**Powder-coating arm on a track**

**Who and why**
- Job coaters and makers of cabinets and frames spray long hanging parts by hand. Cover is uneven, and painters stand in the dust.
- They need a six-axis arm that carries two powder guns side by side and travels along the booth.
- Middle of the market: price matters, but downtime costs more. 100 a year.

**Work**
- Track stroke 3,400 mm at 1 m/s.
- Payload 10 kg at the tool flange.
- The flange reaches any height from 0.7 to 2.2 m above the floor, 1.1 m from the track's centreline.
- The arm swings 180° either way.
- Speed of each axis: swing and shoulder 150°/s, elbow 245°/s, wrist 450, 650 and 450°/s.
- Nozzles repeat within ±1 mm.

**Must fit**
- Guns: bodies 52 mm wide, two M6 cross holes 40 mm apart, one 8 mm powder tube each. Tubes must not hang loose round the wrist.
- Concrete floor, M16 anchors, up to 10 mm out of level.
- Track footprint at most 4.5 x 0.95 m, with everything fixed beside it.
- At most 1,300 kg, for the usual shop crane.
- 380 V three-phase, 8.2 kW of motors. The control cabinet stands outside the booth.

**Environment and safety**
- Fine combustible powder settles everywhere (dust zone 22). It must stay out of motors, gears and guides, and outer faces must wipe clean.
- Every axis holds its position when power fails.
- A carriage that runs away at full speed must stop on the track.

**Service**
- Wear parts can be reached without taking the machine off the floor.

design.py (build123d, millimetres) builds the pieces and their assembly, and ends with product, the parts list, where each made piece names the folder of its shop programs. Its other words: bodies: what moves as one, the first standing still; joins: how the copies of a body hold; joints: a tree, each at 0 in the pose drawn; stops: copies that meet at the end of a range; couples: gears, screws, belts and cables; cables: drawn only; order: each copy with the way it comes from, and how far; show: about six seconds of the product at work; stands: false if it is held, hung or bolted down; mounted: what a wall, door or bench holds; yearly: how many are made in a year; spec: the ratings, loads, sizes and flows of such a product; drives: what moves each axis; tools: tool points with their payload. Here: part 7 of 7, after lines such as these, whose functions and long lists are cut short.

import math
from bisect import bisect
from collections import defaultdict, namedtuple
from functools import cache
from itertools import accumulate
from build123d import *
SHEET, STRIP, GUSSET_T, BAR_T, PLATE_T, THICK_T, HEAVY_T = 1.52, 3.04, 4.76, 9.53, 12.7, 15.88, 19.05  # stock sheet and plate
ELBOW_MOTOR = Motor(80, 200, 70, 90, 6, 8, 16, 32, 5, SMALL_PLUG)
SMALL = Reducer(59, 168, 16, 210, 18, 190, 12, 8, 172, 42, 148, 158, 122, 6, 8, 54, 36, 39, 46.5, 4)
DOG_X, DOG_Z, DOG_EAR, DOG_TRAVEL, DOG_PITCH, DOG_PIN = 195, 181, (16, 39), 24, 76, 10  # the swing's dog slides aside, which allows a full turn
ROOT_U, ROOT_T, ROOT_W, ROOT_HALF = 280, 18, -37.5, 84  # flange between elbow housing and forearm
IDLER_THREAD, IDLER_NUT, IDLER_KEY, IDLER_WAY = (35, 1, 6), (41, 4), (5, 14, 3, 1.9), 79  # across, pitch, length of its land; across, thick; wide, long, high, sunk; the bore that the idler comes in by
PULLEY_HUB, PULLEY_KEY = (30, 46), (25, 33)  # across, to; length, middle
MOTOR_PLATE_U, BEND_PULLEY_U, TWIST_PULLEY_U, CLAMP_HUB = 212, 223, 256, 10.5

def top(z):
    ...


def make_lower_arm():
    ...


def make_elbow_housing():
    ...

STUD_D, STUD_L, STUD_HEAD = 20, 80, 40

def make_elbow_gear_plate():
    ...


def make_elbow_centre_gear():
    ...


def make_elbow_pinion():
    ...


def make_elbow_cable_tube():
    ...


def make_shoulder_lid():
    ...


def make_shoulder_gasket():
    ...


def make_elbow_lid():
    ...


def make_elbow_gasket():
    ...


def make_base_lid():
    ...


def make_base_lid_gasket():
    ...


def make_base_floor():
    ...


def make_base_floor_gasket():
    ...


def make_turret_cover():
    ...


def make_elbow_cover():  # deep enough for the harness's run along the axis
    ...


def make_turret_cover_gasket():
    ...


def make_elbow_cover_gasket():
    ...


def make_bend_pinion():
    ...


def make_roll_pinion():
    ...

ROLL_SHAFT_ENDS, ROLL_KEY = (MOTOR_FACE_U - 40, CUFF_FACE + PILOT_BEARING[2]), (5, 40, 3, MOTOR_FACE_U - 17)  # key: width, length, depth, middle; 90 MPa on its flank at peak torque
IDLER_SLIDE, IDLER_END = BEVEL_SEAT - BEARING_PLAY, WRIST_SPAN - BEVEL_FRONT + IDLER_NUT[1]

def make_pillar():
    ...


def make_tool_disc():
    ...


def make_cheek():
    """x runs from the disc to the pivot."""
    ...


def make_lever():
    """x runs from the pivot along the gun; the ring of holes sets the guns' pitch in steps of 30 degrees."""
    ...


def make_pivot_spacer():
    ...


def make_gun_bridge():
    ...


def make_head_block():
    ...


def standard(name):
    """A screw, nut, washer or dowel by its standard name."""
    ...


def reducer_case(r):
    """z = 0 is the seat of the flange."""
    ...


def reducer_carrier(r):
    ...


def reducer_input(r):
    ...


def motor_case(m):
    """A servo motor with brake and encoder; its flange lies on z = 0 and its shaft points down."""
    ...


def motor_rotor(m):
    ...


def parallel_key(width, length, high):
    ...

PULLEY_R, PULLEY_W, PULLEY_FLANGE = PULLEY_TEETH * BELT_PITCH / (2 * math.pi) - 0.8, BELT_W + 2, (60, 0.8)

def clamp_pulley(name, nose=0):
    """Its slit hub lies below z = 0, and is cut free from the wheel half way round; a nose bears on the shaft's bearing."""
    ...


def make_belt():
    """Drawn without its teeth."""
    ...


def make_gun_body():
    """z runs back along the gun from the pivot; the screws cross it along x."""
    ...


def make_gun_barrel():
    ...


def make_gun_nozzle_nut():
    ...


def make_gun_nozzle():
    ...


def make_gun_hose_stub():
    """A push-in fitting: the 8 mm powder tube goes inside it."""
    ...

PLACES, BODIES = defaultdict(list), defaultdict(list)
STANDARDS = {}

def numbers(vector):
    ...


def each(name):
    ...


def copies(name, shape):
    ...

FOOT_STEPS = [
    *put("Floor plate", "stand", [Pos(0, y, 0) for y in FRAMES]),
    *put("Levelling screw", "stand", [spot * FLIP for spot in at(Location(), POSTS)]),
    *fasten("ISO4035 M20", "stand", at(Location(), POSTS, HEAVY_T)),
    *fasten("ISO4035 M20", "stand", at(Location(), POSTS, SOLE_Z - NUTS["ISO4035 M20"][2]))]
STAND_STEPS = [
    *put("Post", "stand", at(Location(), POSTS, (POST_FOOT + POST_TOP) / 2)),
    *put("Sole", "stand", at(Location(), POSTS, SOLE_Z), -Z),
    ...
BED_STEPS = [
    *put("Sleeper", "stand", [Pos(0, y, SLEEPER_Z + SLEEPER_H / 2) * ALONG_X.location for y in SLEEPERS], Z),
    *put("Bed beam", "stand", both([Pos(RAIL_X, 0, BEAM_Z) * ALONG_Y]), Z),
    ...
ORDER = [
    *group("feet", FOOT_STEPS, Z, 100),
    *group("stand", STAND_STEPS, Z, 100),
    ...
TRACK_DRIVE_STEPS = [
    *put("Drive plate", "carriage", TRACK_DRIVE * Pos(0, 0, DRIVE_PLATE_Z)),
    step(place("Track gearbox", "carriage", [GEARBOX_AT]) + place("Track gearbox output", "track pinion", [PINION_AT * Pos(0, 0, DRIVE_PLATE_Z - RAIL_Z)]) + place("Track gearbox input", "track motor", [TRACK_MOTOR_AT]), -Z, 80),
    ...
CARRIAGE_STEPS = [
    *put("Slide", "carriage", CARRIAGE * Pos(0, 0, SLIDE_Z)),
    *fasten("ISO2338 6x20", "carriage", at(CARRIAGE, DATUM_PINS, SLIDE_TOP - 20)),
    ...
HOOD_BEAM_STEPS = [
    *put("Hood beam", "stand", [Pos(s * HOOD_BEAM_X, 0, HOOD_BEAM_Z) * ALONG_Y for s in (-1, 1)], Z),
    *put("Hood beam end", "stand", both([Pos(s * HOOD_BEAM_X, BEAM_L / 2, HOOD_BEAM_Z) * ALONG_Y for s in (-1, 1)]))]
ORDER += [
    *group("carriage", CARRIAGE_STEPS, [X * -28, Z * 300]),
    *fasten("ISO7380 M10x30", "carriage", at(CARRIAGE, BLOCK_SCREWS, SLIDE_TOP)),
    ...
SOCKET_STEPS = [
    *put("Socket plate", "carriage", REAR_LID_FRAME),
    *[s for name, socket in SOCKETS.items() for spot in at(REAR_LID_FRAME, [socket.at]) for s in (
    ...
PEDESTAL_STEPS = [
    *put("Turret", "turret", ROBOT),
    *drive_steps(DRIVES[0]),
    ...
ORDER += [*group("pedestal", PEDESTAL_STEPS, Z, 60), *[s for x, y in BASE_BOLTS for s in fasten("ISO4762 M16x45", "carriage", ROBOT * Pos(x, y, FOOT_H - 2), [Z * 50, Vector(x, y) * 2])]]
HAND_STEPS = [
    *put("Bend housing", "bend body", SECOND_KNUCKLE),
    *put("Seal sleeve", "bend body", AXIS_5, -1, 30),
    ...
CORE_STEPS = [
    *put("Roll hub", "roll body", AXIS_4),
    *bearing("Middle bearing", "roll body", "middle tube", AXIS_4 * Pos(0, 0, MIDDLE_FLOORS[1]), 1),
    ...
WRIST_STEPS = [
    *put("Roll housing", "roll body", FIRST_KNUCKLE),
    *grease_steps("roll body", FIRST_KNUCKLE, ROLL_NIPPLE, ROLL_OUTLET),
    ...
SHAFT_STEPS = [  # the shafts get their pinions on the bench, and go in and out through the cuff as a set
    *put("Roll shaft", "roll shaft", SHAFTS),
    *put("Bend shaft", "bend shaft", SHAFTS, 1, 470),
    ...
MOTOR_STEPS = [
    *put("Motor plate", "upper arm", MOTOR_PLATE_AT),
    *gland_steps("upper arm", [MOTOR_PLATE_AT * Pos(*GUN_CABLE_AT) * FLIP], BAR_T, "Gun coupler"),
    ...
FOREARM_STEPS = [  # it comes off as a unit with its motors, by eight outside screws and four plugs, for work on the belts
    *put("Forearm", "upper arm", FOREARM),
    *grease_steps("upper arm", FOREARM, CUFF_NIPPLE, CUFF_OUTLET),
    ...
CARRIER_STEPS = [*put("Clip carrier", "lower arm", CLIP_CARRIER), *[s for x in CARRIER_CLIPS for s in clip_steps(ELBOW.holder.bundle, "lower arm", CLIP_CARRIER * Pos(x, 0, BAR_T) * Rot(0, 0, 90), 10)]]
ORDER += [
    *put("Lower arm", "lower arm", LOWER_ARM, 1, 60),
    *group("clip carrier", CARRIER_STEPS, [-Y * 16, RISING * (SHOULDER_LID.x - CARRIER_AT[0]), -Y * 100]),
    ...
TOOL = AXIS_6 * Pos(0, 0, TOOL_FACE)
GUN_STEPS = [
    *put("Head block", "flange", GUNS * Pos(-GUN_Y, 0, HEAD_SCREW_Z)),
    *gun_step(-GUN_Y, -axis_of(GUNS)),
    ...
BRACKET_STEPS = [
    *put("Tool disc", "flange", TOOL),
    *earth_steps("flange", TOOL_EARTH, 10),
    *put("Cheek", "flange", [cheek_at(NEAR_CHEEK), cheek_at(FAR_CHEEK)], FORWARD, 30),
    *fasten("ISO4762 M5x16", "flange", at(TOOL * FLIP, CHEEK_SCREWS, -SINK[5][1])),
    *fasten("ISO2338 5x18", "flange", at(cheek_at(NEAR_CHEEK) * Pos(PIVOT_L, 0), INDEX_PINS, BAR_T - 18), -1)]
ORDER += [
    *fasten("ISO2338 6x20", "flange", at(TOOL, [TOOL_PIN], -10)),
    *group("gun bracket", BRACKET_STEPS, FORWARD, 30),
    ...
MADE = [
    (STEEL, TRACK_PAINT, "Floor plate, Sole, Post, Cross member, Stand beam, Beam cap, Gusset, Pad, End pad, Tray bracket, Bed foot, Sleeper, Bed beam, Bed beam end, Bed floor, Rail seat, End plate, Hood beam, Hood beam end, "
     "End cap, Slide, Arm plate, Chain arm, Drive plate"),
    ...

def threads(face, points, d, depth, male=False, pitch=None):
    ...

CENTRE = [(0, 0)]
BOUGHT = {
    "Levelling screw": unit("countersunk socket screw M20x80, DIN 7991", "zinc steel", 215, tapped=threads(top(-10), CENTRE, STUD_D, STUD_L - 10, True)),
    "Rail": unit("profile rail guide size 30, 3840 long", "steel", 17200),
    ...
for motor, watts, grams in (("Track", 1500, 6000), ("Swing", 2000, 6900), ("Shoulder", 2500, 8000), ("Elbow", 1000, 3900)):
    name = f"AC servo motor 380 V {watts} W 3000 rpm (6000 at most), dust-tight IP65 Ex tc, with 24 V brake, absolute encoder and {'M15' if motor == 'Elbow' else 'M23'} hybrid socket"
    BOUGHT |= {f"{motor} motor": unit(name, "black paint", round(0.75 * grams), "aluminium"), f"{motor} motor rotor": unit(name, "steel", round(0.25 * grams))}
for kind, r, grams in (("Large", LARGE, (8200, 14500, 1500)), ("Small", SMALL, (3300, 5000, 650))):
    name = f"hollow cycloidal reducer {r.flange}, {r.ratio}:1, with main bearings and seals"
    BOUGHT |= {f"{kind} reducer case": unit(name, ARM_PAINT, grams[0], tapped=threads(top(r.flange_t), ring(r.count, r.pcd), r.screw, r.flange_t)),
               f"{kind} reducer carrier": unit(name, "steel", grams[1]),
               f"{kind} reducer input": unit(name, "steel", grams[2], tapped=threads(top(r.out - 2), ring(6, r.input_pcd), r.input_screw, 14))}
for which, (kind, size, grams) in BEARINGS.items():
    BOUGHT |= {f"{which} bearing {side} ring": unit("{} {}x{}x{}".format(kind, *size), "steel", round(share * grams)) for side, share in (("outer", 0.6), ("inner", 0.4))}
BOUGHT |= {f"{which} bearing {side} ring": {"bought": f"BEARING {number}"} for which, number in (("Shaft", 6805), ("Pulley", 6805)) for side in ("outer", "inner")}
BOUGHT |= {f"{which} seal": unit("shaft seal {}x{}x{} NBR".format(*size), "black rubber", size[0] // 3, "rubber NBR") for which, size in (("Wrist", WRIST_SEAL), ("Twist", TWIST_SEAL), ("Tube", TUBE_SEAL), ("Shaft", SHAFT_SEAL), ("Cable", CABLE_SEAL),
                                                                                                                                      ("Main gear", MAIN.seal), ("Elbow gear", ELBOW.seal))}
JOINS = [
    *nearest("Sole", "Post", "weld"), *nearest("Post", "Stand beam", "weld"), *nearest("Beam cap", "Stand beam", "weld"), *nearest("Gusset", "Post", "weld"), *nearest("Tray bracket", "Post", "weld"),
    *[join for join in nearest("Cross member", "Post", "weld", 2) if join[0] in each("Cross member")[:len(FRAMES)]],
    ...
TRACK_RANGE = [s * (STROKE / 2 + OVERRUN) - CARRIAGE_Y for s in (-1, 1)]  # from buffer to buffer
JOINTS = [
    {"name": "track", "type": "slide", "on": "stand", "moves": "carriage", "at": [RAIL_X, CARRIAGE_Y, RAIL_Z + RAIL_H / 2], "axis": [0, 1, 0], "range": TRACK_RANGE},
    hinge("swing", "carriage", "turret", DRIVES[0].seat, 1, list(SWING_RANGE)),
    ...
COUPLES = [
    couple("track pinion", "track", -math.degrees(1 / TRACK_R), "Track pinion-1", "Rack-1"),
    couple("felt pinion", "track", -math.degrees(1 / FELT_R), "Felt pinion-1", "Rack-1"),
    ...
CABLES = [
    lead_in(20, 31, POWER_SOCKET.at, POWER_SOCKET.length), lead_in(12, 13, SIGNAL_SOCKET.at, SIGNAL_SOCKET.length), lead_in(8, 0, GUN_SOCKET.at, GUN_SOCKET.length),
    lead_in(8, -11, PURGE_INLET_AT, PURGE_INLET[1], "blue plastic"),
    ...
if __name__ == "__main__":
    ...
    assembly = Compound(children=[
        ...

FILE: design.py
        *copies("Bend pinion", make_bend_pinion()),  # Bend pinion
        *copies("Roll pinion", make_roll_pinion()),  # Roll pinion
        *copies("Twist pulley", clamp_pulley("twist", ROOT_U - TWIST_PULLEY_U - PULLEY_W)),  # Twist pulley
        *copies("Bend pulley", clamp_pulley("bend")),  # Bend pulley
        *copies("Gearhead key", parallel_key(ROLL_KEY[0], ROLL_KEY[1], ROLL_KEY[0])),  # Gearhead key

        *copies("Pulley key", parallel_key(ROLL_KEY[0], PULLEY_KEY[0], ROLL_KEY[0])),  # Pulley key
        *copies("Pillar", make_pillar()),  # Pillar
        *copies("Belt", make_belt()),  # Belt
        *copies("Lower arm", make_lower_arm()),  # Lower arm
        *copies("Elbow housing", make_elbow_housing()),  # Elbow housing
        *copies("Elbow motor", motor_case(ELBOW_MOTOR)),  # Elbow motor
        *copies("Elbow motor rotor", motor_rotor(ELBOW_MOTOR)),  # Elbow motor rotor
        *copies("Elbow pinion", make_elbow_pinion()),  # Elbow pinion
        *copies("Elbow gear plate", make_elbow_gear_plate()),  # Elbow gear plate
        *copies("Elbow cable tube", make_elbow_cable_tube()),  # Elbow cable tube
        *copies("Small reducer case", reducer_case(SMALL)),  # Small reducer case
        *copies("Small reducer carrier", reducer_carrier(SMALL)),  # Small reducer carrier
        *copies("Small reducer input", reducer_input(SMALL)),  # Small reducer input
        *copies("Elbow centre gear", make_elbow_centre_gear()),  # Elbow centre gear
        *copies("Elbow cover gasket", make_elbow_cover_gasket()),  # Elbow cover gasket
        *copies("Elbow cover", make_elbow_cover()),  # Elbow cover
        *copies("Turret cover gasket", make_turret_cover_gasket()),  # Turret cover gasket
        *copies("Turret cover", make_turret_cover()),  # Turret cover
        *copies("Shoulder gasket", make_shoulder_gasket()),  # Shoulder gasket
        *copies("Shoulder lid", make_shoulder_lid()),  # Shoulder lid
        *copies("Elbow gasket", make_elbow_gasket()),  # Elbow gasket
        *copies("Elbow lid", make_elbow_lid()),  # Elbow lid
        *copies("Base lid", make_base_lid()),  # Base lid
        *copies("Base lid gasket", make_base_lid_gasket()),  # Base lid gasket
        *copies("Base floor", make_base_floor()),  # Base floor
        *copies("Base floor gasket", make_base_floor_gasket()),  # Base floor gasket
        *copies("Head block", make_head_block()),  # Head block
        *copies("Lever", make_lever()),  # Lever
        *copies("Gun body", make_gun_body()),  # Gun body
        *copies("Gun barrel", make_gun_barrel()),  # Gun barrel
        *copies("Gun nozzle nut", make_gun_nozzle_nut()),  # Gun nozzle nut
        *copies("Gun nozzle", make_gun_nozzle()),  # Gun nozzle
        *copies("Gun hose stub", make_gun_hose_stub()),  # Gun hose stub
        *copies("Gun bridge", make_gun_bridge()),  # Gun bridge
        *copies("Tool disc", make_tool_disc()),  # Tool disc
        *copies("Cheek", make_cheek()),  # Cheek
        *copies("Pivot spacer", make_pivot_spacer()),  # Pivot spacer
        *copies("Button screw M3x6", standard("ISO7380 M3x6")),  # Button screw M3x6
        *copies("Button screw M4x6", standard("ISO7380 M4x6")),  # Button screw M4x6
        *copies("Button screw M4x14", standard("ISO7380 M4x14")),  # Button screw M4x14
        *copies("Button screw M4x16", standard("ISO7380 M4x16")),  # Button screw M4x16
        *copies("Button screw M5x6", standard("ISO7380 M5x6")),  # Button screw M5x6
        *copies("Button screw M5x8", standard("ISO7380 M5x8")),  # Button screw M5x8
        *copies("Button screw M5x10", standard("ISO7380 M5x10")),  # Button screw M5x10
        *copies("Button screw M5x12", standard("ISO7380 M5x12")),  # Button screw M5x12
        *copies("Button screw M5x16", standard("ISO7380 M5x16")),  # Button screw M5x16
        *copies("Button screw M6x10", standard("ISO7380 M6x10")),  # Button screw M6x10
        *copies("Button screw M6x12", standard("ISO7380 M6x12")),  # Button screw M6x12
        *copies("Button screw M8x16", standard("ISO7380 M8x16")),  # Button screw M8x16
        *copies("Button screw M8x20", standard("ISO7380 M8x20")),  # Button screw M8x20
        *copies("Button screw M8x30", standard("ISO7380 M8x30")),  # Button screw M8x30
        *copies("Button screw M8x80", standard("ISO7380 M8x80")),  # Button screw M8x80
        *copies("Button screw M10x30", standard("ISO7380 M10x30")),  # Button screw M10x30
        *copies("Button screw M10x35", standard("ISO7380 M10x35")),  # Button screw M10x35
        *copies("Cap screw M4x12", standard("ISO4762 M4x12")),  # Cap screw M4x12
        *copies("Cap screw M4x20", standard("ISO4762 M4x20")),  # Cap screw M4x20
        *copies("Cap screw M5x16", standard("ISO4762 M5x16")),  # Cap screw M5x16
        *copies("Cap screw M5x20", standard("ISO4762 M5x20")),  # Cap screw M5x20
        *copies("Cap screw M5x25", standard("ISO4762 M5x25")),  # Cap screw M5x25
        *copies("Cap screw M6x12", standard("ISO4762 M6x12")),  # Cap screw M6x12
        *copies("Cap screw M6x20", standard("ISO4762 M6x20")),  # Cap screw M6x20
        *copies("Cap screw M6x25", standard("ISO4762 M6x25")),  # Cap screw M6x25
        *copies("Cap screw M6x30", standard("ISO4762 M6x30")),  # Cap screw M6x30
        *copies("Cap screw M6x70", standard("ISO4762 M6x70")),  # Cap screw M6x70
        *copies("Cap screw M6x90", standard("ISO4762 M6x90")),  # Cap screw M6x90
        *copies("Cap screw M8x25", standard("ISO4762 M8x25")),  # Cap screw M8x25
        *copies("Cap screw M8x30", standard("ISO4762 M8x30")),  # Cap screw M8x30
        *copies("Cap screw M8x55", standard("ISO4762 M8x55")),  # Cap screw M8x55
        *copies("Cap screw M8x60", standard("ISO4762 M8x60")),  # Cap screw M8x60
        *copies("Cap screw M10x50", standard("ISO4762 M10x50")),  # Cap screw M10x50
        *copies("Cap screw M10x90", standard("ISO4762 M10x90")),  # Cap screw M10x90
        *copies("Cap screw M12x12", standard("ISO4762 M12x12")),  # Cap screw M12x12
        *copies("Cap screw M12x30", standard("ISO4762 M12x30")),  # Cap screw M12x30
        *copies("Cap screw M12x80", standard("ISO4762 M12x80")),  # Cap screw M12x80
        *copies("Cap screw M16x45", standard("ISO4762 M16x45")),  # Cap screw M16x45
        *copies("Clinch nut M3", standard("CLINCH M3")),  # Clinch nut M3
        *copies("Countersunk screw M5x12", standard("ISO10642 M5x12")),  # Countersunk screw M5x12
        *copies("Countersunk screw M5x16", standard("ISO10642 M5x16")),  # Countersunk screw M5x16
        *copies("Countersunk screw M8x25", standard("ISO10642 M8x25")),  # Countersunk screw M8x25
        *copies("Countersunk screw M8x30", standard("ISO10642 M8x30")),  # Countersunk screw M8x30
        *copies("Dowel 5x18", standard("ISO2338 5x18")),  # Dowel 5x18
        *copies("Dowel 6x20", standard("ISO2338 6x20")),  # Dowel 6x20
        *copies("Dowel 12x30", standard("ISO2338 12x30")),  # Dowel 12x30
        *copies("Hexagon screw M5x16", standard("ISO4017 M5x16")),  # Hexagon screw M5x16
        *copies("Hexagon screw M5x25", standard("ISO4017 M5x25")),  # Hexagon screw M5x25
        *copies("Lock nut M8", standard("ISO4035 M8")),  # Lock nut M8
        *copies("Lock nut M20", standard("ISO4035 M20")),  # Lock nut M20
        *copies("Set screw M4x6", standard("ISO4026 M4x6")),  # Set screw M4x6
        *copies("Set screw M5x6", standard("ISO4026 M5x6")),  # Set screw M5x6
        *copies("Set screw M6x8", standard("ISO4026 M6x8")),  # Set screw M6x8
        *copies("Set screw M8x8", standard("ISO4026 M8x8")),  # Set screw M8x8
        *copies("Set screw M8x50", standard("ISO4026 M8x50")),  # Set screw M8x50
        *copies("Set screw M12x12", standard("ISO4026 M12x12")),  # Set screw M12x12
        *copies("Washer M5", standard("ISO7089 M5")),  # Washer M5
        *copies("Washer M8", standard("ISO7089 M8")),  # Washer M8
        *copies("Washer M10", standard("ISO7089 M10")),  # Washer M10
    ])

PIECES = {name: {"folder": name.lower().replace(" ", "_"), "material": material, "finish": finish} for material, finish, names in MADE for name in names.split(", ")}
PIECES["Sole"]["threads"] = threads(top(HEAVY_T), CENTRE, STUD_D, HEAVY_T)
PIECES["Idler tube"]["threads"] = threads(top(IDLER_END), CENTRE, IDLER_THREAD[0], IDLER_THREAD[2] - 1.5 * IDLER_THREAD[1], True, IDLER_THREAD[1])
PIECES["Idler nut"]["threads"] = threads(top(IDLER_NUT[1]), CENTRE, IDLER_THREAD[0], IDLER_NUT[1], pitch=IDLER_THREAD[1])

product = {
    "name": "Six-axis powder-coating robot on a linear track",
    "yearly": 100,
    "pieces": PIECES | BOUGHT | {name: {"bought": size} for name, size in STANDARDS.items()},
    "bodies": dict(BODIES),
    "joins": JOINS,
    "joints": JOINTS,
    "couples": COUPLES,
    "stops": [{"joint": "track", "at": TRACK_RANGE[0], "between": ["Striker-1", "Buffer-3"]}, {"joint": "track", "at": TRACK_RANGE[1], "between": ["Striker-3", "Buffer-2"]},
              *[{"joint": "swing dog", "at": s * DOG_TRAVEL, "between": ["Swing dog-1", "Base-1"]} for s in (-1, 1)]],
    "drives": [  # rated: the motor's torque times the ratio, less 15% (10% on the track); peak: under three times that; the speeds ask up to 5900 rpm
        {"joint": "track", "by": ["Track motor-1", "Track motor rotor-1"], "rated": 1300, "peak": 3900, "speed": 1000, "brake": True},
        {"joint": "swing", "by": ["Swing motor-1", "Swing motor rotor-1"], "rated": 860, "peak": 2400, "speed": 150, "brake": True},
        {"joint": "shoulder", "by": ["Shoulder motor-1", "Shoulder motor rotor-1"], "rated": 1080, "peak": 2700, "speed": 150, "brake": True},
        {"joint": "elbow", "by": ["Elbow motor-1", "Elbow motor rotor-1"], "rated": 390, "peak": 980, "speed": 245, "brake": True},
        {"joint": "roll", "by": ["Wrist gearmotor-1", "Wrist gearmotor output-1"], "rated": 43, "peak": 110, "speed": 450, "brake": True},
        {"joint": "bend", "by": ["Wrist gearmotor-2", "Wrist gearmotor output-2"], "rated": 41, "peak": 100, "speed": 650, "brake": True, "with": "roll"},
        {"joint": "twist", "by": ["Wrist gearmotor-3", "Wrist gearmotor output-3"], "rated": 25, "peak": 60, "speed": 450, "brake": True, "with": "bend"}],  # and with roll
    "tools": [{"on": "Tool flange-1", "at": numbers(TOOL.position), "payload_kg": 10}],
    "cables": CABLES,
    "order": ORDER,
    "stands": False,
    "mounted": each("Floor plate"),
    "show": [
        {"move": {"track": -300, "swing": -20, "shoulder": 20, "elbow": 40, "roll": 0, "bend": 0, "twist": 0}, "seconds": 1},
        {"move": {"track": 500, "swing": 0, "shoulder": 35, "elbow": 5, "roll": -40, "bend": 80, "twist": -40}, "seconds": 1.3},
        {"move": {"track": 1300, "swing": 15, "shoulder": 15, "elbow": 45, "roll": 40, "bend": -80, "twist": 40}, "seconds": 1.3},
        {"move": {"track": 2100, "swing": 35, "shoulder": 35, "elbow": 5, "roll": -70, "bend": 120, "twist": -160}, "seconds": 1.3},
        {"move": {"track": 0, "swing": 0, "shoulder": 0, "elbow": 0, "roll": 0, "bend": 0, "twist": 0}, "seconds": 2.2}],
    "spec": {"grams": 1040000, "volts": 380, "watts": 8200,
             "flows": [{"of": "air", "bar": 0.005, "in": numbers(PLACES["Purge inlet"][0].position), "out": numbers(PLACES["Relief valve"][0].position), "bore": 4}]},
}
